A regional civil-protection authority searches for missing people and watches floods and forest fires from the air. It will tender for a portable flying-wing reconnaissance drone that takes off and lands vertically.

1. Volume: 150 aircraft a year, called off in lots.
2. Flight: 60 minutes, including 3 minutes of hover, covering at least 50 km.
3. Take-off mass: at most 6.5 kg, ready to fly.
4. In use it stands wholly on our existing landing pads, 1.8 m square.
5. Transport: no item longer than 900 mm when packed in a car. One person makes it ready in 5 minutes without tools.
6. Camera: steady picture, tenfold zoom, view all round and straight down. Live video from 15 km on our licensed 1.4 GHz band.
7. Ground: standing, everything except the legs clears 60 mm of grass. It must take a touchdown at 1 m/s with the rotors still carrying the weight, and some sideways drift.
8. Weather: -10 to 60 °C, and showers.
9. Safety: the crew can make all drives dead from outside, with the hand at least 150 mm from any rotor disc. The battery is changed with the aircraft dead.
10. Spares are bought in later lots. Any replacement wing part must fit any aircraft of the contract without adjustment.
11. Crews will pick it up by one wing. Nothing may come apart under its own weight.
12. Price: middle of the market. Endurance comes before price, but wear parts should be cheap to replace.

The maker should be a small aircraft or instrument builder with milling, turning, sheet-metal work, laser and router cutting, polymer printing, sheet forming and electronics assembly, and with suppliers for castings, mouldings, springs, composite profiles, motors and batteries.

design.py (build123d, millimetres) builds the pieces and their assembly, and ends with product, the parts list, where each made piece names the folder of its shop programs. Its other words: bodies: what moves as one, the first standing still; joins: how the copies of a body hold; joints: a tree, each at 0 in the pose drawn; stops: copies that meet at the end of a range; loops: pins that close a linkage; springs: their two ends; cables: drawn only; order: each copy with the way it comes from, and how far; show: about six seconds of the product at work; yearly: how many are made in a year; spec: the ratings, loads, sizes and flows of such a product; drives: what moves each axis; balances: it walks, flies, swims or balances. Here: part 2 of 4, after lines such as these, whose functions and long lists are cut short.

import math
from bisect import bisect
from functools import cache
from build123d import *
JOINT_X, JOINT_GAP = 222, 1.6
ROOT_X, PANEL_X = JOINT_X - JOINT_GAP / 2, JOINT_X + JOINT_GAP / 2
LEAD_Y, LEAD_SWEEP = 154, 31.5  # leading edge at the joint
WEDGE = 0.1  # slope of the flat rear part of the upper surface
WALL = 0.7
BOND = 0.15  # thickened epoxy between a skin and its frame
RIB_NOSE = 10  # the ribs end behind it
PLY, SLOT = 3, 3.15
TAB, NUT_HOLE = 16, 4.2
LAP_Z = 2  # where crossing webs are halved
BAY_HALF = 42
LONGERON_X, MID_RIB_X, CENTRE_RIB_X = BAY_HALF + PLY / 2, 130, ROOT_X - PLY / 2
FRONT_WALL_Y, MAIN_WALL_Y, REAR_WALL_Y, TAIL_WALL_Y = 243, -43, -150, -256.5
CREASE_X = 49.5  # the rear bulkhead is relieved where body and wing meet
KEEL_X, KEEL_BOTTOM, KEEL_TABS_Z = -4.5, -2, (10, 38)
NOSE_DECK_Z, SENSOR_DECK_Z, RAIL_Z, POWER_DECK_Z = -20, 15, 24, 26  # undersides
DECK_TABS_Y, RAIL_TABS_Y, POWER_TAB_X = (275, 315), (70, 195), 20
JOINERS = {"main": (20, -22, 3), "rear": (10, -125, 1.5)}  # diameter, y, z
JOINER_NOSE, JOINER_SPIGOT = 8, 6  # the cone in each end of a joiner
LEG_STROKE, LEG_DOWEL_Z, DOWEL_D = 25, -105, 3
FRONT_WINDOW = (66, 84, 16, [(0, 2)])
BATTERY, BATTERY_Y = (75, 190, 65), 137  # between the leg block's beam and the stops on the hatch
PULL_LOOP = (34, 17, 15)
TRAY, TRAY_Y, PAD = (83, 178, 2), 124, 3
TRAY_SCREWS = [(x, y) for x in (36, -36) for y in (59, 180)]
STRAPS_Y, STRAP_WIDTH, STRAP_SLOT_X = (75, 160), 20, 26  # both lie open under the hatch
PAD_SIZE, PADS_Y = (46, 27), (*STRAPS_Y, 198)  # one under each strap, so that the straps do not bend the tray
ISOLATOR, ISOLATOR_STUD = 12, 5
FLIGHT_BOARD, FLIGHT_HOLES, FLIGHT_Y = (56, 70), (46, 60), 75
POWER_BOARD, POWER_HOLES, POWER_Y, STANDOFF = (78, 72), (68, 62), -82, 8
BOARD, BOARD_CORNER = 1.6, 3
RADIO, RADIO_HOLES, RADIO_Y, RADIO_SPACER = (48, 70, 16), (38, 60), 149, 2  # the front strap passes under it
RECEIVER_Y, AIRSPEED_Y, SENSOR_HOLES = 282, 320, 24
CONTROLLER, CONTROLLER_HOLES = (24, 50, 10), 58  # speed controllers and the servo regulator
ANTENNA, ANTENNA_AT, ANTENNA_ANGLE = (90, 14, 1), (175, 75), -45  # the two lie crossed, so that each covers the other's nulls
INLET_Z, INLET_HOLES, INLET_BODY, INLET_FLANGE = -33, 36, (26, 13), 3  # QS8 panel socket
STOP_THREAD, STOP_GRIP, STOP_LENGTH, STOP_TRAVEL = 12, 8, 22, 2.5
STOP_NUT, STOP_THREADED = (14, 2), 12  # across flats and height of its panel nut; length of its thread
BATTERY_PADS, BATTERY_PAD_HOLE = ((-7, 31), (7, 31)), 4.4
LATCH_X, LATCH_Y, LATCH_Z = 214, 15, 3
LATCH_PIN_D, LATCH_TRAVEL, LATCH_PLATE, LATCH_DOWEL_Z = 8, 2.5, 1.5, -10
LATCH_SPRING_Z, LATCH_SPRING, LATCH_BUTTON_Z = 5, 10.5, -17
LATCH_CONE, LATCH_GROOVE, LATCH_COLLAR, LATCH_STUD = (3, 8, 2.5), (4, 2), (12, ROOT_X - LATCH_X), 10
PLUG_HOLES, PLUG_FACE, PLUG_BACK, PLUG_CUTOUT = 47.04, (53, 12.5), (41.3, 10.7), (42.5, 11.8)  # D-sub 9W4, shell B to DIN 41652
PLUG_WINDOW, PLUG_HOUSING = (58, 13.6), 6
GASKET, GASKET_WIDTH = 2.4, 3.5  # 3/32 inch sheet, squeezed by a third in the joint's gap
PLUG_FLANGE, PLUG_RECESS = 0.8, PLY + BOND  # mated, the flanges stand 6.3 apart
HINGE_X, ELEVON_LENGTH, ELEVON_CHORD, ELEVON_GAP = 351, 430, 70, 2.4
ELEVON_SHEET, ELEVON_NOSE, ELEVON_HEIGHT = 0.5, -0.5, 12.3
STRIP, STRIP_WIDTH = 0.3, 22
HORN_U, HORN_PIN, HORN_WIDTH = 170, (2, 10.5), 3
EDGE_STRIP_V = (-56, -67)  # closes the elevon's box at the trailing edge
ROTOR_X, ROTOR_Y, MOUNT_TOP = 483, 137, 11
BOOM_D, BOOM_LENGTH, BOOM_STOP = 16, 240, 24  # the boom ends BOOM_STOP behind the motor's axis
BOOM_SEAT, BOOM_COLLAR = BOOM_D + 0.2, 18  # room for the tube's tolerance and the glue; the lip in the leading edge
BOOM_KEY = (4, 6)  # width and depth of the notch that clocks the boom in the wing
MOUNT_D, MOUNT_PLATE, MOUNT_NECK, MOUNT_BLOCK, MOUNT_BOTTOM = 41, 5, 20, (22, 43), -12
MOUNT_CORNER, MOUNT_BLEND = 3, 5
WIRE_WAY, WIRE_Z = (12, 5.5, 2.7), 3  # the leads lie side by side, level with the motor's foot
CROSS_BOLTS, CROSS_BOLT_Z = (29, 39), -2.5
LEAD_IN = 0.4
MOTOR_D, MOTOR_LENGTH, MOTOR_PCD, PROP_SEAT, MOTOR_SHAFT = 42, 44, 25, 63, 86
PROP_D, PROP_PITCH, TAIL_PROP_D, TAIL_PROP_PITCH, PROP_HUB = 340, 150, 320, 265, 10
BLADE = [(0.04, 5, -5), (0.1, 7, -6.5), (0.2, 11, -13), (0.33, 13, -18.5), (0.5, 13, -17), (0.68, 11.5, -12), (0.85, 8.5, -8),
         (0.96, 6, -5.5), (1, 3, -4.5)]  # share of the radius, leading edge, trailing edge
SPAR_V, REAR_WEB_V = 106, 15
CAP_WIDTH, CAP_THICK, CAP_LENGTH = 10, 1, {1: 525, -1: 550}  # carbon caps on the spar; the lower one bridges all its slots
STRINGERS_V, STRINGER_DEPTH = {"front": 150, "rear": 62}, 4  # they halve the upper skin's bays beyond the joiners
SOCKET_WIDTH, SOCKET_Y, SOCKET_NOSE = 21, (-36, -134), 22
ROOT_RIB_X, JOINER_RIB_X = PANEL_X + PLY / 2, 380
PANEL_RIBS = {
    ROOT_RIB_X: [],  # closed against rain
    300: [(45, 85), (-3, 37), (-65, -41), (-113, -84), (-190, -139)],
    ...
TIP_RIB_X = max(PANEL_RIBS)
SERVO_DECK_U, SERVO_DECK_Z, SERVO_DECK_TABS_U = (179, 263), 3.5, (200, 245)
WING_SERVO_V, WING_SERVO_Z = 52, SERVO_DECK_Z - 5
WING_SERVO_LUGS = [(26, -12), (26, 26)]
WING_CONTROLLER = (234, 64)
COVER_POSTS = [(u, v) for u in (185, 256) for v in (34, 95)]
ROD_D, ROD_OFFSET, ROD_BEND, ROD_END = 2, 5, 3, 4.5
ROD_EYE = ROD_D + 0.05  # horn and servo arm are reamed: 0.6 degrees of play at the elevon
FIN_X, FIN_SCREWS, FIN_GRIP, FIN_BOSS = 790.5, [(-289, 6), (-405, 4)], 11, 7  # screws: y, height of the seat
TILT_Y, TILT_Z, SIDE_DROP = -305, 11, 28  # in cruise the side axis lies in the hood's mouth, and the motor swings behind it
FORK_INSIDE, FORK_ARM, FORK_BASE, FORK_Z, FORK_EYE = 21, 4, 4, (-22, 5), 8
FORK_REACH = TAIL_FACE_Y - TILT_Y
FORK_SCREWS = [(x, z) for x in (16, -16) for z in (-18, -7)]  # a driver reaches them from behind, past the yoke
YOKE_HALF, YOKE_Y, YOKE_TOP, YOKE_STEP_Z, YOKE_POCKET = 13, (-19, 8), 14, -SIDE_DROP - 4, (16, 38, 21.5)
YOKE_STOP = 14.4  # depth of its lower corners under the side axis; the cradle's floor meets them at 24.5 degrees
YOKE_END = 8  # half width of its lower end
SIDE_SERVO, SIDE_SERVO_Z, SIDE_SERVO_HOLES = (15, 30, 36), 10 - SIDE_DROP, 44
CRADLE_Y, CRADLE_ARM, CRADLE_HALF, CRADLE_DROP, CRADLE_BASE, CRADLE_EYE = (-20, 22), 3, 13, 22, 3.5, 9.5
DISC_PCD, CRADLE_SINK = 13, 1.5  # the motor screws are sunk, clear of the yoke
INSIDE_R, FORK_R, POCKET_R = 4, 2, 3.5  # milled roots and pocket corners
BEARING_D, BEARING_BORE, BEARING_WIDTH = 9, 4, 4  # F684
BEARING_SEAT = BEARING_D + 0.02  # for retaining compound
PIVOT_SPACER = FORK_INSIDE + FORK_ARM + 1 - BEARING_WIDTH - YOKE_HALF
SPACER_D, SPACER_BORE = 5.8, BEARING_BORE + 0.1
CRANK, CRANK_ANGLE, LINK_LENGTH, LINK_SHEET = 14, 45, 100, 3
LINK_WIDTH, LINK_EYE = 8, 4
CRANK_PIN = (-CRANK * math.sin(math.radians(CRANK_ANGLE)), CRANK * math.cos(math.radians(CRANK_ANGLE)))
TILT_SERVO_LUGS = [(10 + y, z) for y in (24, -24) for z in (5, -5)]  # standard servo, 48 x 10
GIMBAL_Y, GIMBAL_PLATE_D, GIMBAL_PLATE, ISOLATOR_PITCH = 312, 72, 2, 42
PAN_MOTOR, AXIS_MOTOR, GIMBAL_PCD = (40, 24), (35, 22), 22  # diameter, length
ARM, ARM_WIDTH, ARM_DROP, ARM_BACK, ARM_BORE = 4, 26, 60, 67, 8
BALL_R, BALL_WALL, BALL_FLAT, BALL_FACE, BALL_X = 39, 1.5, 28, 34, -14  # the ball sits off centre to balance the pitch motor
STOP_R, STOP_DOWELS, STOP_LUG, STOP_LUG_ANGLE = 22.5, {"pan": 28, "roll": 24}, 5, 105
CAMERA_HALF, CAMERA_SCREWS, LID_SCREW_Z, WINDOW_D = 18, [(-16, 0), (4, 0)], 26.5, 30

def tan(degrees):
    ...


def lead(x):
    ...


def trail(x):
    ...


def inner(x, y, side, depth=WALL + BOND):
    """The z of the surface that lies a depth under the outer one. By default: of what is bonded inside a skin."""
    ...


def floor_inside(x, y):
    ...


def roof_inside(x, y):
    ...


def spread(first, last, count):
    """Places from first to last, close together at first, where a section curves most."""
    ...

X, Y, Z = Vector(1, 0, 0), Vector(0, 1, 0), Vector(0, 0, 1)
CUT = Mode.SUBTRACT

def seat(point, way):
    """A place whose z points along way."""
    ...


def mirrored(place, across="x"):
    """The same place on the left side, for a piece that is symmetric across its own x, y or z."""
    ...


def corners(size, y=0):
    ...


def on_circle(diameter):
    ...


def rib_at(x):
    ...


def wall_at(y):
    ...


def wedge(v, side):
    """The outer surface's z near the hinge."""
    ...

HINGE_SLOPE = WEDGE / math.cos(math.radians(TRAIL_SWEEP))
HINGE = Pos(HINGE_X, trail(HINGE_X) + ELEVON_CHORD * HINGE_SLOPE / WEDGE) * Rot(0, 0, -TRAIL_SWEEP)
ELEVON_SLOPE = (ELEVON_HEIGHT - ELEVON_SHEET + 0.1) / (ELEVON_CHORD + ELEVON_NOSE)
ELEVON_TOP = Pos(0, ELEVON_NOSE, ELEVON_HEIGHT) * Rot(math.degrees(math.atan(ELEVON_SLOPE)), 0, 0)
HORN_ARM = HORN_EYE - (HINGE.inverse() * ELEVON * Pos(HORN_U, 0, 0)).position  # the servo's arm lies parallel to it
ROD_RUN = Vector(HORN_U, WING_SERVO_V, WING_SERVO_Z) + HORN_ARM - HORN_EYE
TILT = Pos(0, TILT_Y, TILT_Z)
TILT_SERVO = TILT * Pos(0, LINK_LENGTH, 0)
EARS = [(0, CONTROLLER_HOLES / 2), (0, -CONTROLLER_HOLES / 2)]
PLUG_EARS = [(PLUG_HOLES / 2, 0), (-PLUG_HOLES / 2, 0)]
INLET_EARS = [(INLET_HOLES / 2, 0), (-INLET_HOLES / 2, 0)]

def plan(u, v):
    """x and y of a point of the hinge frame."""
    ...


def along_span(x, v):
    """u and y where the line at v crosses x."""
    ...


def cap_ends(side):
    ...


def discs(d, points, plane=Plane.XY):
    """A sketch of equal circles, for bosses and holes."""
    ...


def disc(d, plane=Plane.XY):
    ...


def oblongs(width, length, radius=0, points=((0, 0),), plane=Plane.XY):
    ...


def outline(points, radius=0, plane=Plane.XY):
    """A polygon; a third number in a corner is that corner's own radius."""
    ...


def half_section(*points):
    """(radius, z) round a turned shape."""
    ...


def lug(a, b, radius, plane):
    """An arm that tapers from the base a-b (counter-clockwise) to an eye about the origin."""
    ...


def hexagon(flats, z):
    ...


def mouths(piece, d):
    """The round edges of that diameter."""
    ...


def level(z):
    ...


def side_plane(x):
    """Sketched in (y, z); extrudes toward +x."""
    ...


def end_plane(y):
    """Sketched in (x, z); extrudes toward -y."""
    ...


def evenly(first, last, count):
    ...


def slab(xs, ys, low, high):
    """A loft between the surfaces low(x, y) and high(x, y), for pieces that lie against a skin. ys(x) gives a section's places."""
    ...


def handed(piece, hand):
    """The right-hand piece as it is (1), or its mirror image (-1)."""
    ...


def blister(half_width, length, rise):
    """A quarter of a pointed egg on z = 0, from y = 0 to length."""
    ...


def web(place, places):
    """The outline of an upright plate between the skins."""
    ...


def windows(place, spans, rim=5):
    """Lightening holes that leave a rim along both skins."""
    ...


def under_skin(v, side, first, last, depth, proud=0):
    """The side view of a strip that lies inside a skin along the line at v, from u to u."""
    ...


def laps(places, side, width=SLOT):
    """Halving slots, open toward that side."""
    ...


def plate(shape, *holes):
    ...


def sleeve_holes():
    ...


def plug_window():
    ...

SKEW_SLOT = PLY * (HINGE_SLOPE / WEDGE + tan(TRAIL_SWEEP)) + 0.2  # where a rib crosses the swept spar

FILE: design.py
def make_longeron():
    place = rib_at(LONGERON_X)
    return plate(
        web(place, evenly(345, REAR_WALL_Y - 14, 26)),
        laps((FRONT_WALL_Y, MAIN_WALL_Y, REAR_WALL_Y), 1),
        *sleeve_holes(),
        oblongs(68, 54, 10, [(y, -10) for y in (36, 116, 196)]),
        oblongs(66, 20, 6, [(292, -1)]),
        oblongs(68, 9, 4, [(y, 36) for y in (102, 196)]),
        oblongs(TAB + 0.15, SLOT, 0, [(y, z + PLY / 2) for y in DECK_TABS_Y for z in (NOSE_DECK_Z, SENSOR_DECK_Z)] + [(y, RAIL_Z + PLY / 2)
                for y in RAIL_TABS_Y]),
        oblongs(44, 36, 6, [(POWER_Y + 4, -2)]),  # wing leads
        discs(10, [(RADIO_Y, 34)]),  # antenna lead
    )


def make_front_bulkhead():
    return plate(web(wall_at(FRONT_WALL_Y), evenly(-80, 80, 20)), laps((LONGERON_X, -LONGERON_X), -1), oblongs(*FRONT_WINDOW),
                 oblongs(16, 36, 7, [(60, 0), (-60, 0)]))


def deck_slots():
    return oblongs(TAB + 0.15, SLOT, 0, [(s * POWER_TAB_X, POWER_DECK_Z + PLY / 2) for s in (1, -1)])


def keel_slots():
    return oblongs(SLOT, TAB / 2 + 0.15, 0, [(KEEL_X, z) for z in KEEL_TABS_Z])


def make_main_bulkhead():
    place, half = wall_at(MAIN_WALL_Y), evenly(0, 96, 16) + evenly(108, ROOT_X - PLY, 6)
    return plate(
        [web(place, [-x for x in half[:0:-1]] + half), oblongs(2 * ROOT_X, TAB / 2, 0, [(0, LAP_Z)])],
        laps((LONGERON_X, -LONGERON_X, MID_RIB_X, -MID_RIB_X), -1),
        oblongs(70, 38, 6, [(0, -1)]),
        oblongs(INLET_BODY[0] + 0.4, INLET_BODY[1] + 0.4, 0, [(0, INLET_Z)]),
        discs(3.4, [(x, INLET_Z) for x, _ in INLET_EARS]),
        oblongs(40, 12, 5, [(0, 41)]),
        outline([(x, inner(x, MAIN_WALL_Y, -1, 4.5)) for x in evenly(-BAY_HALF, BAY_HALF, 6)] + [(BAY_HALF, -80), (-BAY_HALF, -80)]),  # room for the hatch
        deck_slots(),
        windows(place, [(72, 120), (-120, -72), (140, 205), (-205, -140)], 7),
    )


def make_rear_bulkhead():
    return plate(web(wall_at(REAR_WALL_Y), evenly(-72, 72, 48)), laps((LONGERON_X, -LONGERON_X), -1), deck_slots(), keel_slots(),
                 oblongs(30, 38, 8, [(19, 0)]), oblongs(22, 38, 8, [(-23, 0)]),
                 discs(6, [(s * (CREASE_X + 1.6), inner(CREASE_X, REAR_WALL_Y, side) + side * 1.6) for s in (1, -1) for side in (1, -1)]))


def make_tail_bulkhead():
    link = (YOKE_HALF + LINK_SHEET / 2, TILT_Z + (CRANK + CRANK_PIN[1]) / 2)
    return plate(
        web(wall_at(TAIL_WALL_Y), [38 * math.sin(math.radians(a)) / math.sin(math.radians(72)) for a in range(-72, 73, 8)]),
        keel_slots(),
        discs(NUT_HOLE, [(x, TILT_Z + z) for x, z in FORK_SCREWS]),
        oblongs(8, LINK_WIDTH + 7, 2, [link]),
        oblongs(13, 18, 5, [(-17, 27)]),  # motor and servo leads
    )


def make_tail_keel():
    first, last = REAR_WALL_Y - PLY / 2, TAIL_WALL_Y + PLY / 2
    servo_y = TILT_Y + LINK_LENGTH
    return plate(
        [web(rib_at(KEEL_X), evenly(first, last, 6)), oblongs(first - last + 2 * PLY, TAB / 2, 0, [((first + last) / 2, z) for z in KEEL_TABS_Z])],
        oblongs(200, 100, 0, [(servo_y, KEEL_BOTTOM - 50)]),
        oblongs(40.6, 60.6, 0, [(servo_y + 10, TILT_Z - 20)]),  # the servo slides out downward
        discs(NUT_HOLE, [(servo_y + y, TILT_Z + z) for y, z in TILT_SERVO_LUGS]),
    )


def make_mid_rib():
    place = rib_at(MID_RIB_X)
    return plate(web(place, spread(lead(MID_RIB_X) - RIB_NOSE, JOINERS["rear"][1] + 2, 14)), laps([MAIN_WALL_Y], 1), *sleeve_holes(),
                 windows(place, [(145, 185), (72, 128), (-3, 55), (-112, -54)]))


def make_centre_root_rib():
    place = rib_at(CENTRE_RIB_X)
    return plate(
        web(place, spread(lead(CENTRE_RIB_X) - 4, trail(CENTRE_RIB_X) + 16, 18)),
        *sleeve_holes(),
        plug_window(),
        oblongs(SLOT, TAB / 2 + 0.15, 0, [(MAIN_WALL_Y, LAP_Z)]),
        discs(LATCH_PIN_D + 0.5, [(LATCH_Y, LATCH_Z)]),
    )


def nose_deck(first):
    last = FRONT_WALL_Y + 14
    return [oblongs(2 * BAY_HALF, first - last, 0, [(0, (first + last) / 2)]), oblongs(2 * (BAY_HALF + PLY), TAB, 0, [(0, y) for y in DECK_TABS_Y])]


def make_gimbal_deck():
    return plate(nose_deck(340), discs(NUT_HOLE, corners((ISOLATOR_PITCH,) * 2, GIMBAL_Y)), discs(36, [(0, GIMBAL_Y)]),
                 oblongs(SENSOR_HOLES + 9, 20, 4, [(0, RECEIVER_Y - 6)]))  # a driver reaches the sensors' screws through both openings


def make_upper_nose_deck():
    return plate(nose_deck(332), discs(3.4, [(s * SENSOR_HOLES / 2, y) for s in (1, -1) for y in (RECEIVER_Y, AIRSPEED_Y)]),
                 oblongs(10, 56, 4, [(31, 295), (-31, 295)]))


def make_tray_ledge():
    x = TRAY_SCREWS[0][0]
    return plate([oblongs(2 * (BAY_HALF - x), TRAY[1], 0, [(x, TRAY_Y)]), oblongs(2 * PLY, TAB, 0, [(BAY_HALF, y) for y in RAIL_TABS_Y])],
                 discs(NUT_HOLE, TRAY_SCREWS[:2]))


def make_power_deck():
    length, middle = MAIN_WALL_Y - REAR_WALL_Y, (MAIN_WALL_Y + REAR_WALL_Y) / 2
    return plate(
        [oblongs(POWER_BOARD[0], length - PLY, 6, [(0, middle)]), oblongs(TAB, length + PLY, 0, [(s * POWER_TAB_X, middle) for s in (1, -1)])],
        discs(NUT_HOLE, corners(POWER_HOLES, POWER_Y)),
        oblongs(50, 82, 8, [(0, middle)]),
    )


def make_panel_rib(x):
    place = rib_at(x)
    last = trail(x) + 16 if x < HINGE_X else along_span(x - PLY / 2, REAR_WEB_V + PLY / 2)[1]
    holes = sleeve_holes() if x <= JOINER_RIB_X else []
    if x == ROOT_RIB_X:
        return plate(web(place, spread(lead(x) - 4, last, 18)), *holes, plug_window(), discs(4.2, [(LATCH_Y, LATCH_Z)]))
    spar, half = along_span(x, SPAR_V)[1], (SKEW_SLOT + (CAP_WIDTH - PLY) * HINGE_SLOPE / WEDGE) / 2
    for side in (1, -1):
        holes.append(outline([(spar + s * half, inner(x, spar + s * half, side) - side * way * (CAP_THICK + 0.3))
                              for s, way in ((1, 1), (1, -1), (-1, -1), (-1, 1))]))
    with BuildSketch() as openings:
        add(windows(place, PANEL_RIBS[x]))
        for v in STRINGERS_V.values() if x >= JOINER_RIB_X else ():
            u, y = along_span(x, v)
            top = [(y, min(roof_inside(*plan(u, v + t)) for t in (PLY / 2, -PLY / 2)))]
            holes.append(oblongs(SKEW_SLOT - 0.1, 2 * STRINGER_DEPTH + 0.1, 0, top))
            add(discs(4 * STRINGER_DEPTH + 1, top), mode=CUT)  # the rim runs on under the notch
    return plate(web(place, spread(lead(x) - RIB_NOSE, last, 18)), *holes, openings.sketch, laps([spar], 1, SKEW_SLOT))


def servo_deck_slots():
    return oblongs(TAB + 0.15, SLOT, 0, [(u, SERVO_DECK_Z + PLY / 2) for u in SERVO_DECK_TABS_U])


def make_spar():
    place, u = HINGE * wall_at(SPAR_V), lambda x: along_span(x, SPAR_V)[0]
    return plate(
        web(place, evenly(u(PANEL_X + PLY + 0.6), u(680), 8) + evenly(u(705), u(FIN_X - 12), 8)),
        laps([u(x) for x in PANEL_RIBS if x != ROOT_RIB_X], -1, SKEW_SLOT),
        *(under_skin(SPAR_V, side, u(PANEL_X), cap_ends(side)[1] + 0.5, CAP_THICK + 0.05, 2) for side in (1, -1)),
        servo_deck_slots(),
        oblongs(14, 10, 4, [(u(ROTOR_X), 0)]),  # motor leads
        windows(place, [(u(a), u(b)) for a, b in ((240, 288), (312, 368), (392, 420), (430, 458), (508, 560), (657, 704))], 8.5),
    )


def make_spar_cap(side):
    """Pultruded strip, as it lies on the spar."""
    first, last = cap_ends(side)
    with BuildPart() as cap:
        with BuildSketch():
            with Locations((0, side * 0.1 - inner(*plan(first, SPAR_V), side))):
                add(under_skin(SPAR_V, side, first, last, CAP_THICK))
        extrude(amount=CAP_WIDTH / 2, both=True)
    return cap.part


def make_stringer(which):
    """The rear one ends within the tip rib, at the tip block's flange."""
    v, last = STRINGERS_V[which], TIP_RIB_X + (PLY if which == "front" else 0.8)
    return plate(under_skin(v, 1, along_span(JOINER_RIB_X - PLY, v)[0], along_span(last, v)[0], STRINGER_DEPTH))


def make_rear_web():
    ends = (-ELEVON_GAP / 2 - PLY, ELEVON_LENGTH + ELEVON_GAP / 2 + PLY)
    return plate(web(HINGE * wall_at(REAR_WEB_V), evenly(*ends, 2)), servo_deck_slots(), oblongs(24, 12, 2, [(HORN_U - 5, 7.5)]))


def make_bay_rib():
    """Closes the wing at each end of the elevon."""
    first, last = REAR_WEB_V - PLY / 2, 12 - ELEVON_CHORD
    return plate(outline([(v, wedge(v, side) - side * (WALL + BOND)) for v, side in ((first, 1), (last, 1), (last, -1), (first, -1))]))


def wing_servo_screws():
    return [(HORN_U + u, WING_SERVO_V + v) for u, v in WING_SERVO_LUGS]


def wing_controller_screws():
    return [(WING_CONTROLLER[0], WING_CONTROLLER[1] + s * CONTROLLER_HOLES / 2) for s in (1, -1)]


def make_panel_deck():
    (u0, u1), length, v = SERVO_DECK_U, SPAR_V - REAR_WEB_V, (SPAR_V + REAR_WEB_V) / 2
    return plate(
        [oblongs(u1 - u0, length - PLY, 0, [((u0 + u1) / 2, v)]), oblongs(TAB, length + PLY, 0, [(u, v) for u in SERVO_DECK_TABS_U])],
        discs(NUT_HOLE, COVER_POSTS + wing_servo_screws() + wing_controller_screws()),
        oblongs(40, 38, 6, [WING_CONTROLLER]),
    )


# ======== Elevon and its linkage

def make_elevon_skin():
    with BuildPart() as skin:
        extrude(oblongs(ELEVON_LENGTH - ELEVON_GAP, ELEVON_CHORD, 0, [(0, -ELEVON_CHORD / 2)]), -ELEVON_SHEET)
    return skin.part


def under_elevon_skin(v):
    return ELEVON_HEIGHT - ELEVON_SHEET - 0.03 + (v - ELEVON_NOSE) * ELEVON_SLOPE


def make_elevon_spar():
    top = under_elevon_skin(ELEVON_NOSE - PLY)
    return plate(oblongs(ELEVON_LENGTH - ELEVON_GAP, top - STRIP / 2, 0, [(0, (top + STRIP / 2) / 2)]))


def make_elevon_rib():
    first, step, last = ELEVON_NOSE - PLY, -STRIP_WIDTH / 2 - 0.5, EDGE_STRIP_V[0]
    return plate(outline([(first, STRIP / 2), (first, under_elevon_skin(first)), (last, under_elevon_skin(last)), (last, -STRIP / 2),
                          (step - 2, -STRIP / 2), (step, STRIP / 2)]))


def edge_strip_section():
    first, last = EDGE_STRIP_V
    return [(first, -STRIP / 2), (first, under_elevon_skin(first)), (last, under_elevon_skin(last)), (last, -STRIP / 2)]


def make_edge_strip():
    """Bevelled spruce between the elevon's skins"""
    with BuildPart() as strip:
        extrude(outline(edge_strip_section(), plane=Plane.YZ), (ELEVON_LENGTH - ELEVON_GAP) / 2, both=True)
    return strip.part


def make_hinge_strip():
    """Aramid tape inside the lower skins"""
    with BuildPart() as strip:
        Box(ELEVON_LENGTH - ELEVON_GAP, STRIP_WIDTH, STRIP)
    return strip.part


def make_elevon_horn():
    """Foot on the elevon's spar, eye for the pushrod, and the rear half of the blister."""
    v, z = HORN_PIN
    with BuildPart() as horn:
        add(ELEVON_TOP * Pos(0, 1.2, 0.02) * blister(4.4, -24, 3.1))
        extrude(outline([(ELEVON_NOSE + 0.12, 1.5), (0.5, 1.5), (0.5, ELEVON_HEIGHT + 0.6), (ELEVON_NOSE + 0.12, ELEVON_HEIGHT + 0.6)],
                        plane=Plane.YZ), HORN_WIDTH / 2, both=True)
        extrude(oblongs(1.5, 6.5, 0, [(ELEVON_NOSE + 0.75, 4.75)], Plane.YZ), 14, both=True)
        extrude(outline([(0, 2), (1, 2), (v + 2.2, z - 1), (v, z + 2.3), (0, z + 2.3)], plane=Plane.YZ), HORN_WIDTH / 2, both=True)
        extrude(discs(4.8, [HORN_PIN], Plane.YZ), HORN_WIDTH / 2, both=True)
        extrude(discs(ROD_EYE - 0.01, [HORN_PIN], Plane.YZ), HORN_WIDTH, both=True, mode=CUT)  # as printed, before reaming
    return horn.part


def make_pushrod():
    """Wire with a square bend at each end"""
    with BuildPart() as rod:
        with BuildLine():
            FilletPolyline((ROD_END, 0), (-ROD_OFFSET, 0), (-ROD_OFFSET, ROD_RUN.length), (ROD_END, ROD_RUN.length), radius=ROD_BEND)
        with BuildSketch(side_plane(ROD_END)):
            Circle(ROD_D / 2)
        sweep()
    return rod.part


# ======== Wing joint

def make_tube(outside, inside, length):
    with BuildPart() as tube:
        Cylinder(outside / 2, length)
        Hole(inside / 2)
    return tube.part


def make_sleeve(joiner, length):
    return make_tube(JOINERS[joiner][0] + 2, JOINERS[joiner][0] + 0.1, length)


def make_joiner(joiner):
    return make_tube(JOINERS[joiner][0], JOINERS[joiner][0] - 2, 2 * JOINER_RIB_X)


def make_joiner_nose(joiner):
    """Leads the joiner into its sleeve, and keeps the tube's end from splintering."""
    r = JOINERS[joiner][0] / 2
    with BuildPart() as nose:
        revolve(half_section((r - 2.5, -JOINER_SPIGOT), (r - 1.5, -JOINER_SPIGOT), (r - 1.1, LEAD_IN - JOINER_SPIGOT), (r - 1.1, 0), (r - 0.1, 0),
                             (r - 0.1, 1), (0.55 * r, JOINER_NOSE), (0.55 * r - 1.2, JOINER_NOSE), (r - 2.5, 1)), Axis.Z)
    return nose.part


def make_connector_housing():
    """Behind a root rib, located in its window by two lugs; the connector is screwed on from outside."""
    width, high = PLUG_WINDOW
    with BuildPart() as housing:
        extrude(oblongs(width - 0.2, high - 0.2, 2), -2.5)
        chamfer(housing.edges().group_by(Axis.Z)[0], LEAD_IN)
        extrude(oblongs(PLUG_FACE[0] + 1, high), -2.5, mode=CUT)
        extrude(oblongs(width + 8, high + 5.4, 3), 1.5)
        extrude(oblongs(width + 2, high + 3.2, 3), PLUG_HOUSING)
        extrude(oblongs(*PLUG_CUTOUT, 2), PLUG_HOUSING, mode=CUT)
        extrude(discs(1.7, PLUG_EARS), PLUG_HOUSING, mode=CUT)
    return housing.part


def make_root_gasket():
    """Closed-cell foam round the connectors, between the root ribs."""
    with BuildPart() as gasket:
        extrude(oblongs(*(size + 2 * GASKET_WIDTH for size in PLUG_WINDOW), 2 + GASKET_WIDTH), GASKET)
        extrude(oblongs(*PLUG_WINDOW, 2), GASKET, mode=CUT)
    return gasket.part


def make_sleeve_stop(joiner):
    return plate(disc(JOINERS[joiner][0]))


def make_latch_pin():
    """z = 0 is the middle of the groove; the collar sets the gap between the root ribs."""
    (tip_d, tip, cone_end), (groove_d, groove), (collar_d, collar) = LATCH_CONE, LATCH_GROOVE, LATCH_COLLAR
    r, face = LATCH_PIN_D / 2, collar + JOINT_GAP
    end = face + LATCH_STUD
    with BuildPart() as pin:
        revolve(half_section((0, -tip), (tip_d / 2, -tip), (r, -cone_end), (r, -groove / 2), (groove_d / 2, -groove / 2), (groove_d / 2, groove / 2),
                             (r, groove / 2), (r, collar),
                             (collar_d / 2, collar), (collar_d / 2, face), (1.5, face), (1.5, face + 2), (2, face + 2), (2, end - 0.5),
                             (1.5, end), (0, end)), Axis.Z)  # M4 stud
    return pin.part


def make_latch_plate():
    """The spring pushes the upper edge of its hole into the pin's groove."""
    half = [(2.5, LATCH_BUTTON_Z - 4), (2.5, LATCH_DOWEL_Z - 5.5), (7, LATCH_DOWEL_Z - 5.5, 1), (7, LATCH_SPRING_Z, 1), (1.4, LATCH_SPRING_Z),
            (1.4, LATCH_SPRING_Z + 4, 0.5)]
    with BuildPart() as latch:
        with BuildSketch():
            add(outline(half + [(-p[0], *p[1:]) for p in half[::-1]]))
            add(discs(LATCH_PIN_D + 1.1, [(0, -LATCH_TRAVEL)]), mode=CUT)
            with Locations((0, LATCH_DOWEL_Z - LATCH_TRAVEL / 2)):
                SlotOverall(2 + LATCH_TRAVEL, 2.3, rotation=90, mode=CUT)
        extrude(amount=LATCH_PLATE / 2, both=True)
    return latch.part


def make_latch_housing():
    face, bottom, roof = ROOT_X - PLY - LATCH_X, LATCH_DOWEL_Z - 3.5, LATCH_SPRING_Z + LATCH_SPRING
    with BuildPart() as housing:
        extrude(oblongs(20, roof + 2 - bottom, 2, [(0, (roof + 2 + bottom) / 2)], Plane.YZ), face, both=True)
        extrude(oblongs(LATCH_PLATE + 0.4, 14.5, plane=level(bottom)), LATCH_SPRING_Z + LATCH_TRAVEL + 1 - bottom, mode=CUT)
        extrude(disc(5.6, level(bottom)), roof - bottom, mode=CUT)
        extrude(disc(LATCH_PIN_D + 0.5, Plane.YZ), face, both=True, mode=CUT)
        extrude(discs(2.1, [(0, LATCH_DOWEL_Z)], Plane.YZ), face, both=True, mode=CUT)
    return housing.part


def make_coil_spring(d, wire, length):
    """The room that the coils take"""
    with BuildPart() as spring:
        extrude(disc(d), length)
        extrude(disc(d - 2 * wire), length, mode=CUT)
    return spring.part


def make_latch_button():
    with BuildPart() as button:
        extrude(disc(8), -6.5)
        fillet(button.edges().sort_by(Axis.Z)[0], 1)
        extrude(oblongs(5.2, LATCH_PLATE + 0.2), -4, mode=CUT)
    return button.part


# ======== Booms and front motor mounts

def make_boom_socket(hand):
    """Between the two boom ribs, with a key for the boom's notch. Its nose closes the skins' notch in the leading edge."""
    first, last = SOCKET_Y
    stop, edge = ROTOR_Y - BOOM_STOP - BOOM_LENGTH, lead(ROTOR_X)
    stations = evenly(ROTOR_X - SOCKET_WIDTH / 2, ROTOR_X + SOCKET_WIDTH / 2, 2)
    with BuildPart() as socket:
        extrude(disc(BOOM_COLLAR, end_plane(edge + 10)), edge + 10 - first)
        split(bisect_by=Plane((0, edge - 1.5), z_dir=(tan(LEAD_SWEEP), 1, 0)), keep=Keep.BOTTOM)
        add(Pos(-ROTOR_X, 0) * slab(stations, lambda x: spread(lead(x) - 2, lead(x) - SOCKET_NOSE, 8), floor_inside, roof_inside))
        extrude(disc(BOOM_D + 3, end_plane(first)), first - last)
        for y in (first, last + 16):
            extrude(oblongs(SOCKET_WIDTH, 20, 1.5, plane=end_plane(y)), 16)
        extrude(disc(BOOM_SEAT, end_plane(stop)), -BOOM_LENGTH, mode=CUT)
        extrude(oblongs(BOOM_KEY[0] - 0.1, BOOM_COLLAR, plane=end_plane(stop)), 1 - BOOM_KEY[1])
        extrude(disc(BOOM_D - 3, end_plane(first)), first - last, mode=CUT)
    return handed(socket.part, hand)


def cross_holes():
    return discs(3.2, [(-y, CROSS_BOLT_Z) for y in CROSS_BOLTS], Plane.YZ)


def make_boom():
    """Carbon tube, bought cut, and drilled and notched in one jig. The origin is the motor's axis."""
    with BuildPart() as boom:
        extrude(disc(BOOM_D, end_plane(-BOOM_STOP)), BOOM_LENGTH)
        extrude(disc(BOOM_D - 2, end_plane(-BOOM_STOP)), BOOM_LENGTH, mode=CUT)
        extrude(cross_holes(), BOOM_D, both=True, mode=CUT)
        extrude(oblongs(BOOM_KEY[0], BOOM_D + 2, plane=end_plane(-BOOM_STOP - BOOM_LENGTH)), -BOOM_KEY[1], mode=CUT)
    return boom.part


def make_boom_filler():
    """Fills the lower half of the boom round the cross bolts, so that the leads cannot touch their threads"""
    with BuildPart() as filler:
        extrude(disc(BOOM_D - 2.3, end_plane(-BOOM_STOP)), CROSS_BOLTS[1] + 5 - BOOM_STOP)
        split(bisect_by=level(0.5), keep=Keep.BOTTOM)
        chamfer(filler.edges().group_by(Axis.Y)[0], 1)
        extrude(cross_holes(), BOOM_D, both=True, mode=CUT)
    return filler.part


def mount_plan():
    with BuildSketch() as sketch:
        Circle(MOUNT_D / 2)
        Rectangle(MOUNT_NECK, MOUNT_BLOCK[1], align=(Align.CENTER, Align.MAX))
        fillet(sketch.vertices().filter_by_position(Axis.Y, -MOUNT_D / 2, -1), MOUNT_BLEND)
    return sketch.sketch


def mount_side(plane=Plane.XY):
    near, far = MOUNT_BLOCK
    under = MOUNT_TOP - MOUNT_PLATE
    return outline([(MOUNT_D, MOUNT_TOP), (-far, MOUNT_TOP), (-far, MOUNT_BOTTOM, MOUNT_CORNER), (-near, MOUNT_BOTTOM, MOUNT_CORNER), (-near, under),
                    (MOUNT_D, under)], plane=plane)


def make_motor_mount():
    """Keyhole plate with a socket that is bonded to the boom; two cross bolts clock and secure it."""
    with BuildPart() as mount:
        extrude(mount_plan(), 20, both=True)
        extrude(mount_side(Plane.YZ), MOUNT_D, both=True, mode=Mode.INTERSECT)
        with Locations(level(MOUNT_TOP)):
            with Locations(*on_circle(MOTOR_PCD)):
                CounterBoreHole(1.7, 3, 3)
        extrude(disc(BOOM_SEAT, end_plane(-BOOM_STOP)), 30, mode=CUT)
        extrude(oblongs(*WIRE_WAY, [(0, WIRE_Z)], end_plane(-MOUNT_BLOCK[0])), 30, mode=CUT)
        chamfer(mouths(mount, BOOM_SEAT).sort_by(Axis.Y)[0], LEAD_IN)
        extrude(cross_holes(), MOUNT_NECK, both=True, mode=CUT)
    return mount.part


# ======== Tail vectoring unit

def fork_plan():
    inside, outside, base = FORK_INSIDE, FORK_INSIDE + FORK_ARM, FORK_REACH - FORK_BASE
    half = [(outside, FORK_REACH), (outside, -FORK_EYE - 0.5), (inside, -FORK_EYE - 0.5), (inside, base, FORK_R)]
    return outline(half + [(-p[0], *p[1:]) for p in half[::-1]])


def fork_side(plane=Plane.XY):
    base = FORK_REACH - FORK_BASE
    with BuildSketch(plane) as sketch:
        add(lug((base, FORK_Z[0]), (base, FORK_Z[1]), FORK_EYE, Plane.XY))
        add(oblongs(FORK_BASE, FORK_Z[1] - FORK_Z[0], 0, [(base + FORK_BASE / 2, sum(FORK_Z) / 2)]))
    return sketch.sketch


def make_tail_fork():
    """The origin is on the tilt axis."""
    with BuildPart() as fork:
        extrude(fork_plan(), 30, both=True)
        extrude(fork_side(Plane.YZ), 30, both=True, mode=Mode.INTERSECT)
        extrude(disc(BEARING_SEAT, Plane.YZ), 30, both=True, mode=CUT)  # reamed seats for F684
        chamfer(mouths(fork, BEARING_SEAT).sort_by(Axis.X)[::3], LEAD_IN)
        extrude(discs(3.4, FORK_SCREWS, end_plane(FORK_REACH)), FORK_BASE, mode=CUT)
    return fork.part


def yoke_front(plane=Plane.XY):
    end, corner = SIDE_SERVO_Z - SIDE_SERVO_HOLES / 2 - 3.5, -SIDE_DROP - YOKE_STOP
    return outline([(YOKE_END, end), (YOKE_HALF, corner), (YOKE_HALF, YOKE_TOP), (6, YOKE_TOP), (-YOKE_HALF, 4), (-YOKE_HALF, corner),
                    (-YOKE_END, end)], plane=plane)


def yoke_side(plane=Plane.XY):
    (back, face), end = YOKE_Y, YOKE_STEP_Z - 15
    return outline([(face, end), (face, YOKE_TOP), (back, YOKE_TOP), (back, YOKE_STEP_Z), (0, YOKE_STEP_Z, INSIDE_R), (0, end)], plane=plane)

def side_servo_screws():
    return [(0, SIDE_SERVO_Z + s * SIDE_SERVO_HOLES / 2) for s in (1, -1)]


def make_tail_yoke():
    """Turns in the fork and houses the side servo."""
    back, face = YOKE_Y
    with BuildPart() as yoke:
        extrude(yoke_front(end_plane(face)), face - back)
        extrude(yoke_side(Plane.YZ), 20, both=True, mode=Mode.INTERSECT)
        extrude(oblongs(*YOKE_POCKET[:2], POCKET_R, [(0, SIDE_SERVO_Z)], end_plane(face)), YOKE_POCKET[2], mode=CUT)
        extrude(discs(2.5, side_servo_screws(), end_plane(face)), face + 1, mode=CUT)  # M2.5
        extrude(discs(2.05, side_servo_screws(), end_plane(face)), face + 2, mode=CUT)
        extrude(disc(3, Plane.YZ), YOKE_HALF, both=True, mode=CUT)  # M3, tilt pivots
        extrude(discs(3, [(0, -SIDE_DROP)], end_plane(0)), -back, mode=CUT)  # M3, side pivot
        extrude(discs(3, [CRANK_PIN], side_plane(YOKE_HALF)), -6, mode=CUT)  # M3, link
        extrude(discs(2.5, [CRANK_PIN], side_plane(YOKE_HALF)), -7, mode=CUT)
    return yoke.part


def cradle_side(plane=Plane.XY):
    (back, face), floor, top = CRADLE_Y, CRADLE_BASE - CRADLE_DROP, CRADLE_EYE + 0.5
    return outline([(face + CRADLE_ARM, -CRADLE_DROP), (face + CRADLE_ARM, top), (face, top), (face, floor, INSIDE_R), (back, floor, INSIDE_R),
                    (back, top), (back - CRADLE_ARM, top), (back - CRADLE_ARM, -CRADLE_DROP)], plane=plane)


def cradle_front(plane=Plane.XY):
    shoulder = 8 - CRADLE_DROP
    with BuildSketch(plane) as sketch:
        add(lug((-CRADLE_HALF, shoulder), (CRADLE_HALF, shoulder), CRADLE_EYE, Plane.XY))
        add(oblongs(2 * CRADLE_HALF, 8, 0, [(0, shoulder - 4)]))
    return sketch.sketch


def make_tail_cradle():
    """The origin is on the side axis. One arm is screwed to the servo's disc, the other holds a bearing."""
    with BuildPart() as cradle:
        extrude(cradle_side(Plane.YZ), CRADLE_HALF, both=True)
        extrude(cradle_front(Plane.XZ), 30, both=True, mode=Mode.INTERSECT)
        extrude(disc(BEARING_SEAT, Plane.XZ), 30, mode=CUT)  # reamed seat for F684
        chamfer(mouths(cradle, BEARING_SEAT).sort_by(Axis.Y)[0], LEAD_IN)
        extrude(discs(2.7, on_circle(DISC_PCD), Plane.XZ), -30, mode=CUT)
        extrude(discs(3.4, on_circle(MOTOR_PCD)), -CRADLE_DROP, mode=CUT)
        extrude(discs(6, on_circle(MOTOR_PCD)), CRADLE_BASE - CRADLE_SINK - CRADLE_DROP, mode=CUT)
        extrude(disc(10), -CRADLE_DROP, mode=CUT)
    return cradle.part


def make_tilt_link():
    with BuildPart() as link:
        with BuildSketch():
            SlotCenterToCenter(LINK_LENGTH, LINK_WIDTH)
            with GridLocations(LINK_LENGTH, 0, 2, 1):
                Circle(LINK_EYE / 2, mode=CUT)
        extrude(amount=LINK_SHEET)
    return link.part


def make_pivot_spacer():
    return make_tube(SPACER_D, SPACER_BORE, PIVOT_SPACER)


# ======== Camera gimbal

def make_gimbal_plate():
    with BuildPart() as base:
        extrude(disc(GIMBAL_PLATE_D), GIMBAL_PLATE)
        for d, points in ((13.5, [(0, 0)]), (2.9, on_circle(GIMBAL_PCD)), (3.4, corners((ISOLATOR_PITCH,) * 2))):
            extrude(discs(d, points), GIMBAL_PLATE, mode=CUT)
    return base.part


# Each arm is an angle about the point where the axes cross: the outer faces of its legs lie at +x and +y; then the knee's radius,
# and how far the second leg runs on past its motor's axis
ARMS = {"pan": (ARM_BACK + ARM, ARM_DROP, 36, ARM_WIDTH / 2), "roll": (BALL_X + BALL_FLAT + AXIS_MOTOR[1] + ARM, ARM_BACK - AXIS_MOTOR[1], 20, 21)}


def arm_profile(which):
    a, b, knee, tail = ARMS[which]
    end = -ARM_WIDTH / 2
    return outline([(a, end), (a, b, knee), (-tail, b), (-tail, b - ARM), (a - ARM, b - ARM, knee - ARM), (a - ARM, end)])


def make_gimbal_arm(which):
    with BuildPart() as arm:
        extrude(arm_profile(which), ARM_WIDTH / 2, both=True)
        for plane, reach in ((Plane.YZ, 100), (Plane.XZ, -100)):
            extrude(disc(ARM_BORE, plane), reach, mode=CUT)
            extrude(discs(2.9, on_circle(GIMBAL_PCD), plane), reach, mode=CUT)
        extrude(discs(DOWEL_D + 0.1, [(STOP_R, 0)], Plane.YZ), 100, mode=CUT)
    return arm.part


@cache
def camera_ball():
    """The whole housing, before it is parted into shell and lid."""
    posts = [(0, LID_SCREW_Z), (0, -LID_SCREW_Z)]
    with BuildPart() as room:
        Sphere(BALL_R - BALL_WALL, rotation=(0, 90, 0))
        extrude(oblongs(2 * BALL_FLAT - 5, 100, 0, [(0, BALL_FACE - 53)]), BALL_R, both=True, mode=Mode.INTERSECT)
        extrude(discs(6.5, posts, Plane.YZ), BALL_R, both=True, mode=CUT)
        extrude(discs(8, CAMERA_SCREWS, side_plane(-CAMERA_HALF)), -BALL_R, mode=CUT)
    with BuildPart() as ball:
        Sphere(BALL_R, rotation=(0, 90, 0))
        extrude(oblongs(2 * BALL_FLAT, 100, 0, [(0, BALL_FACE - 50)]), BALL_R + 1, both=True, mode=Mode.INTERSECT)
        add(room.part, mode=CUT)
        lugs = [Vector(-STOP_R, 0).rotate(Axis.Z, s * STOP_LUG_ANGLE) for s in (1, -1)]
        extrude(discs(STOP_LUG, lugs, side_plane(BALL_FLAT)), STOP_LUG)
        extrude(disc(WINDOW_D + 0.4, end_plane(BALL_FACE)), 2, mode=CUT)
        extrude(disc(WINDOW_D - 4, end_plane(BALL_FACE)), 5, mode=CUT)
        extrude(disc(ARM_BORE, Plane.YZ), BALL_R, mode=CUT)
        extrude(discs(2.9, on_circle(GIMBAL_PCD), Plane.YZ), BALL_R, mode=CUT)
        extrude(discs(1.7, posts, side_plane(-CAMERA_HALF)), 9, mode=CUT)
        for d, head, points in ((2.5, 4.6, posts), (2.9, 5.2, CAMERA_SCREWS)):
            extrude(discs(d, points, side_plane(-CAMERA_HALF)), -BALL_R, mode=CUT)
            extrude(discs(head, points, side_plane(-CAMERA_HALF - 4)), -BALL_R, mode=CUT)
    return ball.part


def make_camera_shell():
    with BuildPart() as shell:
        add(camera_ball())
        split(bisect_by=side_plane(-CAMERA_HALF), keep=Keep.TOP)
    return shell.part


def make_camera_lid():
    with BuildPart() as lid:
        add(camera_ball())
        split(bisect_by=side_plane(-CAMERA_HALF), keep=Keep.BOTTOM)
    return lid.part


# ======== Battery tray and boards

def make_battery_tray():
    with BuildPart() as tray:
        with BuildSketch():
            add(oblongs(*TRAY[:2], 4, [(0, TRAY_Y)]))
            add(discs(3.4, corners(FLIGHT_HOLES, FLIGHT_Y) + corners(RADIO_HOLES, RADIO_Y)), mode=CUT)
            add(discs(4, TRAY_SCREWS), mode=CUT)
            add(oblongs(26, STRAPS_Y[1] - STRAPS_Y[0] - PAD_SIZE[1] - 10, 6, [(0, sum(STRAPS_Y) / 2)]), mode=CUT)
            add(oblongs(3, STRAP_WIDTH + 2, 1, [(s * STRAP_SLOT_X, y) for s in (1, -1) for y in STRAPS_Y]), mode=CUT)
        extrude(amount=TRAY[2])
    return tray.part


def make_foam_pad():
    with BuildPart() as pad:
        extrude(oblongs(*PAD_SIZE, 2), PAD)
    return pad.part


def make_board(size, holes, pads=()):
    with BuildPart() as board:
        extrude(oblongs(*size, BOARD_CORNER), BOARD)
        extrude(discs(3.2, corners(holes)), BOARD, mode=CUT)
        if pads:
            extrude(discs(BATTERY_PAD_HOLE, pads), BOARD, mode=CUT)
    return board.part


# ======== Bought units

def make_motor_stator():
    """Outrunner 3520: foot, bearing tube and winding. z = 0 is the mounting face."""
    with BuildPart() as stator:
        revolve(half_section((4.5, 0), (19.5, 0), (20.5, -1), (20.5, -8), (7, -8), (7, -14), (17.5, -14), (17.5, -36), (2.52, -36),
                             (2.52, -3), (4.5, -3)), Axis.Z)
        extrude(discs(3, on_circle(MOTOR_PCD)), -7, mode=CUT)
    return stator.part


def make_motor_rotor():
    """Bell with magnets, shaft with circlip, and M6 propeller adapter."""
    r = MOTOR_D / 2
    with BuildPart() as rotor:
        revolve(half_section((0, -1.5), (4, -1.5), (4, -2.95), (2.5, -2.95), (2.5, -36.05), (5, -36.05), (5, -40), (17.9, -40), (17.9, -9), (r, -9),
                             (r, 3 - MOTOR_LENGTH), (r - 4, -MOTOR_LENGTH),
                             (11, -MOTOR_LENGTH), (9, -PROP_SEAT), (3, -PROP_SEAT), (3, 1 - MOTOR_SHAFT), (2, -MOTOR_SHAFT), (0, -MOTOR_SHAFT)),
                Axis.Z)
        with Locations(level(-MOTOR_LENGTH)):
            with PolarLocations(14, 6):
                Cylinder(2.5, 10, mode=CUT)
    return rotor.part


def make_propeller(diameter, pitch, hand, sections=BLADE):
    """Lifts toward +z; hand 1 turns counter-clockwise seen from there."""
    with BuildPart() as blade:
        for share, first, last in sections:
            r = share * diameter / 2
            slope = min(pitch / (2 * math.pi * r), 0.25 + 1.2 * share)
            nose, tail = Vector(hand, slope) * first, Vector(hand, slope) * last
            thick = Vector(-hand * slope, 1).normalized() * (0.8 + 4.5 * (1 - share) ** 2)
            crest = nose + (tail - nose) * 0.35
            with BuildSketch(side_plane(r)):
                with BuildLine():
                    Spline(nose, crest + thick * 0.75, tail)
                    Spline(tail, crest - thick * 0.25, nose)
                make_face()
        loft()
    with BuildPart() as propeller:
        Cylinder(10, PROP_HUB)
        with PolarLocations(0, 2):
            add(blade.part)
        Hole(3.05)
    return propeller.part


def make_spinner_nut():
    with BuildPart() as nut:
        with BuildSketch(Plane.XZ):
            with BuildLine():
                Polyline((2.5, 27), (0, 27), (0, 14), (3, 14), (3, 0), (7, 0), (7, 5))
                TangentArc((7, 5), (2.5, 27), tangent=(0, 1))
            make_face()
        revolve()
        extrude(discs(3, [(0, 18)], Plane.XZ), 7, both=True, mode=CUT)  # for the tommy bar
    return nut.part


def make_elevon_servo():
    """Case 35 x 30 x 10 with two flat-mounting lugs; the output lies on x."""
    with BuildPart() as case:
        extrude(oblongs(35, 30, 1.5, [(21.5, 7)]), 5, both=True)
        extrude(oblongs(8, 9, 2, WING_SERVO_LUGS), 5, both=True)
        extrude(discs(3.2, WING_SERVO_LUGS), 5, both=True, mode=CUT)
        for way in (1, -1):
            extrude(discs(6.2, WING_SERVO_LUGS, level(way)), 4 * way, mode=CUT)
        extrude(disc(5.05, Plane.YZ), 12, mode=CUT)
    return case.part


def make_elevon_servo_arm():
    with BuildPart() as arm:
        extrude(lug((-HORN_ARM.length, 3.5), (-HORN_ARM.length, -3.5), 2.5, Plane((0, HORN_ARM.length, 0), Y, X)), HORN_WIDTH / 2, both=True)
        extrude(disc(7.4, Plane.YZ), HORN_WIDTH / 2, both=True)
        extrude(disc(5, Plane.YZ), 12)
        extrude(discs(ROD_EYE, [(HORN_ARM.length, 0)], Plane.YZ), HORN_WIDTH, both=True, mode=CUT)
    return arm.part


def make_tilt_servo():
    """Standard case 40 x 20 x 38; the output lies on x."""
    face = KEEL_X + PLY / 2
    with BuildPart() as case:
        extrude(oblongs(40, 20, 1.5, [(10, 0)], side_plane(face + 10)), -38)
        extrude(oblongs(55, 18, 2, [(10, 0)], side_plane(face)), 2)
        extrude(discs(3.4, TILT_SERVO_LUGS, side_plane(face)), 2, mode=CUT)
        extrude(disc(6.05, side_plane(face)), 10, mode=CUT)
    return case.part


def make_tilt_servo_arm():
    with BuildPart() as arm:
        with BuildSketch(side_plane(YOKE_HALF)):
            SlotCenterPoint((CRANK_PIN[0] / 2, CRANK_PIN[1] / 2), CRANK_PIN, 7)
            Circle(5.5)
        extrude(amount=-4)
        extrude(disc(6, side_plane(KEEL_X + PLY / 2)), 13)
        extrude(discs(3, [CRANK_PIN], side_plane(YOKE_HALF)), -4, mode=CUT)
    return arm.part


def make_side_servo():
    """In the yoke's coordinates; the output lies on the side axis."""
    width, depth, length = SIDE_SERVO
    top = YOKE_Y[1] + 9
    with BuildPart() as case:
        extrude(oblongs(width, length, 2.5, [(0, SIDE_SERVO_Z)], end_plane(top)), depth)
        extrude(oblongs(10, SIDE_SERVO_HOLES + 6, 2, [(0, SIDE_SERVO_Z)], end_plane(YOKE_Y[1])), -2)
        extrude(discs(2.9, side_servo_screws(), end_plane(YOKE_Y[1])), -2, mode=CUT)
        extrude(discs(6.05, [(0, -SIDE_DROP)], end_plane(top)), 8, mode=CUT)
    return case.part


def make_side_servo_disc():
    with BuildPart() as output:
        extrude(disc(17, end_plane(CRADLE_Y[1])), 3.5)
        extrude(disc(6, end_plane(CRADLE_Y[1])), CRADLE_Y[1] - YOKE_Y[1] - 1)
        extrude(discs(2.5, on_circle(DISC_PCD), end_plane(CRADLE_Y[1])), 3.5, mode=CUT)
    return output.part


def make_gimbal_stator(d, length):
    """Foot with encoder and driver, and winding. z = 0 is the mounting face."""
    with BuildPart() as stator:
        revolve(half_section((6.3, 0), (d / 2, 0), (d / 2, -8), (d / 2 - 2.5, -8), (d / 2 - 2.5, 5.5 - length), (8.02, 5.5 - length),
                             (8.02, -6), (6.3, -6)), Axis.Z)
        extrude(discs(2.5, on_circle(GIMBAL_PCD)), -5, mode=CUT)
    return stator.part


def make_gimbal_rotor(d, length):
    with BuildPart() as rotor:
        revolve(half_section((6.6, -6), (8, -6), (8, 5.2 - length), (d / 2 - 2.2, 5.2 - length), (d / 2 - 2.2, -8.4), (d / 2, -8.4),
                             (d / 2, 1 - length), (d / 2 - 1, -length), (6.6, -length)), Axis.Z)
        extrude(discs(2.5, on_circle(GIMBAL_PCD), level(-length)), 4.8, mode=CUT)
    return rotor.part


def make_slip_ring():
    with BuildPart() as capsule:
        extrude(disc(12.5, level(4)), -22)
        extrude(disc(ARM_BORE - 0.05, level(-8)), -10, mode=CUT)
    return capsule.part


def make_slip_ring_rotor():
    with BuildPart() as rotor:
        extrude(disc(ARM_BORE - 0.1, level(-8)), 8 - PAN_MOTOR[1] - ARM)
    return rotor.part


def make_zoom_camera():
    with BuildPart() as camera:
        extrude(oblongs(2 * CAMERA_HALF, 40, 2, plane=end_plane(12)), 36)
        extrude(disc(28, end_plane(12)), -16)
        extrude(disc(22, end_plane(28)), 1, mode=CUT)
        extrude(discs(2.5, CAMERA_SCREWS, side_plane(-CAMERA_HALF)), 5, mode=CUT)
    return camera.part


def make_round(d, thick):
    with BuildPart() as piece:
        extrude(disc(d), -thick)
    return piece.part


def make_battery():
    """With a webbing loop at its rear end, by which a finger draws it back to the hatch."""
    width, reach, band_width = PULL_LOOP
    end, low = -BATTERY[1] / 2, level(2 - BATTERY[2] / 2)
    with BuildPart() as pack:
        extrude(oblongs(width, 2 * reach, 12, [(0, end)], low), band_width)
        extrude(oblongs(width - 2, 2 * reach - 2, 11, [(0, end)], low), band_width, mode=CUT)
        extrude(oblongs(BATTERY[0], BATTERY[2], 5, plane=Plane.XZ), BATTERY[1] / 2, both=True)
    return pack.part


def make_battery_strap():
    """Through the tray's slots and round the battery; z = 0 is the battery's top."""
    def loop(out):
        half = [(BATTERY[0] / 2 + out, -BATTERY[2] - out, 5 + out), (BATTERY[0] / 2 + out, out, 5 + out), (STRAP_SLOT_X - 1.5 + out, out),
                (STRAP_SLOT_X - 1.5 + out, PAD + TRAY[2] + out)]
        return outline(half + [(-p[0], *p[1:]) for p in half[::-1]], plane=Plane.XZ)

    with BuildPart() as strap:
        extrude(loop(1), STRAP_WIDTH / 2, both=True)
        extrude(loop(0), STRAP_WIDTH / 2, both=True, mode=CUT)
    return strap.part


def make_controller():
    """Finned case with two ears, for the speed controllers and the regulator"""
    width, length, thick = CONTROLLER
    with BuildPart() as case:
        extrude(oblongs(width, length, 2), thick)
        extrude(oblongs(8, CONTROLLER_HOLES + 8, 3), 2)
        extrude(discs(3.4, EARS), 2, mode=CUT)
        extrude(oblongs(2, length - 8, 0, [(x, 0) for x in evenly(-8, 8, 4)], level(thick)), -2, mode=CUT)
    return case.part


def make_module(size, corner, holes):
    """A cased unit with M3 holes in its base."""
    with BuildPart() as case:
        extrude(oblongs(*size[:2], corner), size[2])
        chamfer(case.edges().group_by(Axis.Z)[-1], 1)
        extrude(discs(3, holes), 5, mode=CUT)
    return case.part


def make_antenna():
    with BuildPart() as dipole:
        extrude(oblongs(*ANTENNA[:2], 1), -ANTENNA[2])
    return dipole.part


def make_root_connector(plug):
    """D-sub 9W4. The flange is seated on z = 0, and the mating side points to -z. The socket's float bushes are drawn as holes"""
    with BuildPart() as half:
        extrude(oblongs(*PLUG_FACE, 1.5), -PLUG_FLANGE)
        extrude(oblongs(*PLUG_BACK, 2.5), 7)
        extrude(oblongs(39.8, 9.2, 2.9) if plug else oblongs(38.4, 7.9, 2.3), -PLUG_FLANGE - 5.9)
        if plug:
            extrude(oblongs(39, 8.4, 2.5, plane=level(-PLUG_FLANGE)), -6, mode=CUT)
        else:
            chamfer(half.edges().group_by(Axis.Z)[0], 0.6)
        extrude(discs(2.3, PLUG_EARS), -PLUG_FLANGE, mode=CUT)
    return half.part


def make_battery_socket():
    """QS8 panel socket, with two M3 nuts in its flange."""
    width, high = INLET_BODY
    with BuildPart() as socket:
        extrude(oblongs(INLET_HOLES + 8, high + 2, 3), -INLET_FLANGE)
        extrude(oblongs(width, high, 2, plane=level(-6)), 22)
        extrude(oblongs(width - 2, high - 2, 1.5, plane=level(4)), 12, mode=CUT)
        extrude(discs(3, INLET_EARS), -INLET_FLANGE, mode=CUT)
    return socket.part


def make_battery_plug():
    width, high = INLET_BODY
    with BuildPart() as plug:
        extrude(oblongs(width - 1.96, high - 1.96, 1.5, plane=level(4)), 12)
        extrude(oblongs(width, high, 2, plane=level(16)), 20)
    return plug.part


def make_stop_switch():
    """Threaded body with a sealed bezel, which is seated on z = 0."""
    r, floor = STOP_THREAD / 2, -2 - STOP_TRAVEL
    with BuildPart() as body:
        revolve(half_section((0, -STOP_LENGTH), (r - 1, -STOP_LENGTH), (r - 1, -STOP_THREADED), (r, -STOP_THREADED), (r, 0), (r + 2, 0), (r + 2, 1),
                             (r + 1, 2), (4.1, 2), (4.1, -1), (4.9, -1), (4.9, floor), (0, floor)), Axis.Z)
    return body.part


def make_stop_nut():
    with BuildPart() as nut:
        extrude(hexagon(STOP_NUT[0], -STOP_GRIP), -STOP_NUT[1])
        extrude(disc(STOP_THREAD), -STOP_THREADED, mode=CUT)
    return nut.part


def make_stop_button():
    with BuildPart() as button:
        revolve(half_section((0, -2), (4.8, -2), (4.8, -1), (4, -1), (4, 2 + STOP_TRAVEL, 0.8), (0, 2 + STOP_TRAVEL)), Axis.Z)
    return button.part


def make_isolator(waist, stud):
    """Bobbin with an M3 insert below, and an insert or a stud above."""
    with BuildPart() as bobbin:
        revolve(half_section((0, 0), (5, 0), (5, 2), (waist / 2, ISOLATOR / 2), (5, ISOLATOR - 2), (5, ISOLATOR), (0, ISOLATOR)), Axis.Z)
        extrude(disc(3), 5.2, mode=CUT)
        if stud:
            extrude(disc(3, level(ISOLATOR)), ISOLATOR_STUD)
        else:
            extrude(disc(3, level(ISOLATOR)), -5.2, mode=CUT)
    return bobbin.part


# ======== Standard parts

def make_cap_screw(d, length):
    with BuildPart() as screw:
        revolve(half_section((0, -length), (d / 2, -length), (d / 2, 0), (d - 0.25, 0), (d - 0.25, d - 0.3), (d - 0.5, d), (0, d)), Axis.Z)
        extrude(hexagon(d - 0.5, d), -0.55 * d, mode=CUT)
    return screw.part


def make_button_screw(d, length):
    with BuildPart() as screw:
        revolve(half_section((0, -length), (d / 2, -length), (d / 2, 0), (d - 0.15, 0), (d - 0.15, 0.15 * d), (0.5 * d, 0.55 * d), (0, 0.55 * d)),
                Axis.Z)
        extrude(hexagon(d - 1, 0.55 * d), -0.35 * d, mode=CUT)
    return screw.part


def make_tapping_screw(length):
    """ST2.2"""
    with BuildPart() as screw:
        revolve(half_section((0, -length), (0.2, -length), (1.1, 1.8 - length), (1.1, 0), (2.1, 0), (2.1, 1.1), (1.4, 1.8), (0, 1.8)), Axis.Z)
    return screw.part


def make_dowel(length):
    with BuildPart() as dowel:
        extrude(disc(DOWEL_D), length)
        chamfer(mouths(dowel, DOWEL_D), 0.3)
    return dowel.part


def make_shoulder_screw(d, shoulder, thread):
    """The thread is a size under the shoulder."""
    r, core = d / 2 - 0.015, (d - 1) / 2
    with BuildPart() as screw:
        revolve(half_section((0, -shoulder - thread), (core, -shoulder - thread), (core, -shoulder), (r, -shoulder), (r, 0), (d / 2 + 1, 0),
                             (d / 2 + 1, 2.5), (0, 2.5)), Axis.Z)
        extrude(hexagon(2, 2.5), -1.5, mode=CUT)
    return screw.part


def make_thumb_screw():
    with BuildPart() as screw:
        revolve(half_section((0, -12), (1.5, -12), (1.5, 0), (6, 0), (6, 2.1), (5.6, 2.5), (0, 2.5)), Axis.Z)
    return screw.part


def make_lock_nut(d):
    flats, high, whole = {3: (5.5, 2.4, 4), 4: (7, 3.2, 5)}[d]
    with BuildPart() as nut:
        extrude(hexagon(flats, 0), high)
        extrude(disc(0.9 * flats), whole)
        extrude(disc(d), whole, mode=CUT)
    return nut.part


def make_blind_nut():
    with BuildPart() as nut:
        revolve(half_section((1.5, -2.8), (NUT_HOLE / 2, -2.8), (NUT_HOLE / 2, 0), (3.75, 0), (3.75, 0.7), (1.5, 0.7)), Axis.Z)
    return nut.part


def make_ring(outside, inside, first, last):
    with BuildPart() as ring:
        revolve(half_section((inside / 2, first), (outside / 2, first), (outside / 2, last), (inside / 2, last)), Axis.Z)
    return ring.part


def make_bearing_outer():
    """F684: z = 0 is the flange's seat."""
    with BuildPart() as ring:
        revolve(half_section((3.02, 0.7), (3.7, 0.7), (3.7, 1), (5.15, 1), (5.15, 0), (BEARING_D / 2, 0), (BEARING_D / 2, 1 - BEARING_WIDTH),
                             (3.7, 1 - BEARING_WIDTH), (3.7, 1.3 - BEARING_WIDTH), (3.02, 1.3 - BEARING_WIDTH)), Axis.Z)
    return ring.part


def make_standoff():
    with BuildPart() as post:
        extrude(hexagon(5.5, 0), STANDOFF)
        extrude(disc(3), -5)
        extrude(disc(3, level(STANDOFF)), -6, mode=CUT)
    return post.part


# ======== Fastenings: for each kind, the places of each set

def pattern(place, points, z=0.0, way=1):
    """Seats at points of a place's xy plane, z along its normal, with their heads toward way."""
    return [place * seat((a, b, z), Z * way) for a, b in points]


def sides(name, places):
    return {f"right {name}": places, f"left {name}": [mirrored(place) for place in places]}


FLAT = Pos()
SENSOR_FEET = [(SENSOR_HOLES / 2, 0), (-SENSOR_HOLES / 2, 0)]
GIMBAL_FEET = corners((ISOLATOR_PITCH,) * 2, GIMBAL_Y)
GIMBAL_BOLTS = on_circle(GIMBAL_PCD)
FIXINGS = {
    "Blind nut": {
        **sides("rail", pattern(FLAT, TRAY_SCREWS[:2], RAIL_Z + PLY)),
        "gimbal deck": pattern(FLAT, GIMBAL_FEET, NOSE_DECK_Z + PLY),
        "power deck": pattern(FLAT, corners(POWER_HOLES, POWER_Y), POWER_DECK_Z + PLY),
        "keel": pattern(TILT_SERVO * rib_at(KEEL_X), TILT_SERVO_LUGS, -PLY / 2, -1),
        "fork": pattern(TILT * wall_at(FORK_REACH), FORK_SCREWS, -PLY, -1),
        **sides("deck", pattern(HINGE, COVER_POSTS + wing_servo_screws() + wing_controller_screws(), SERVO_DECK_Z + PLY)),
    },
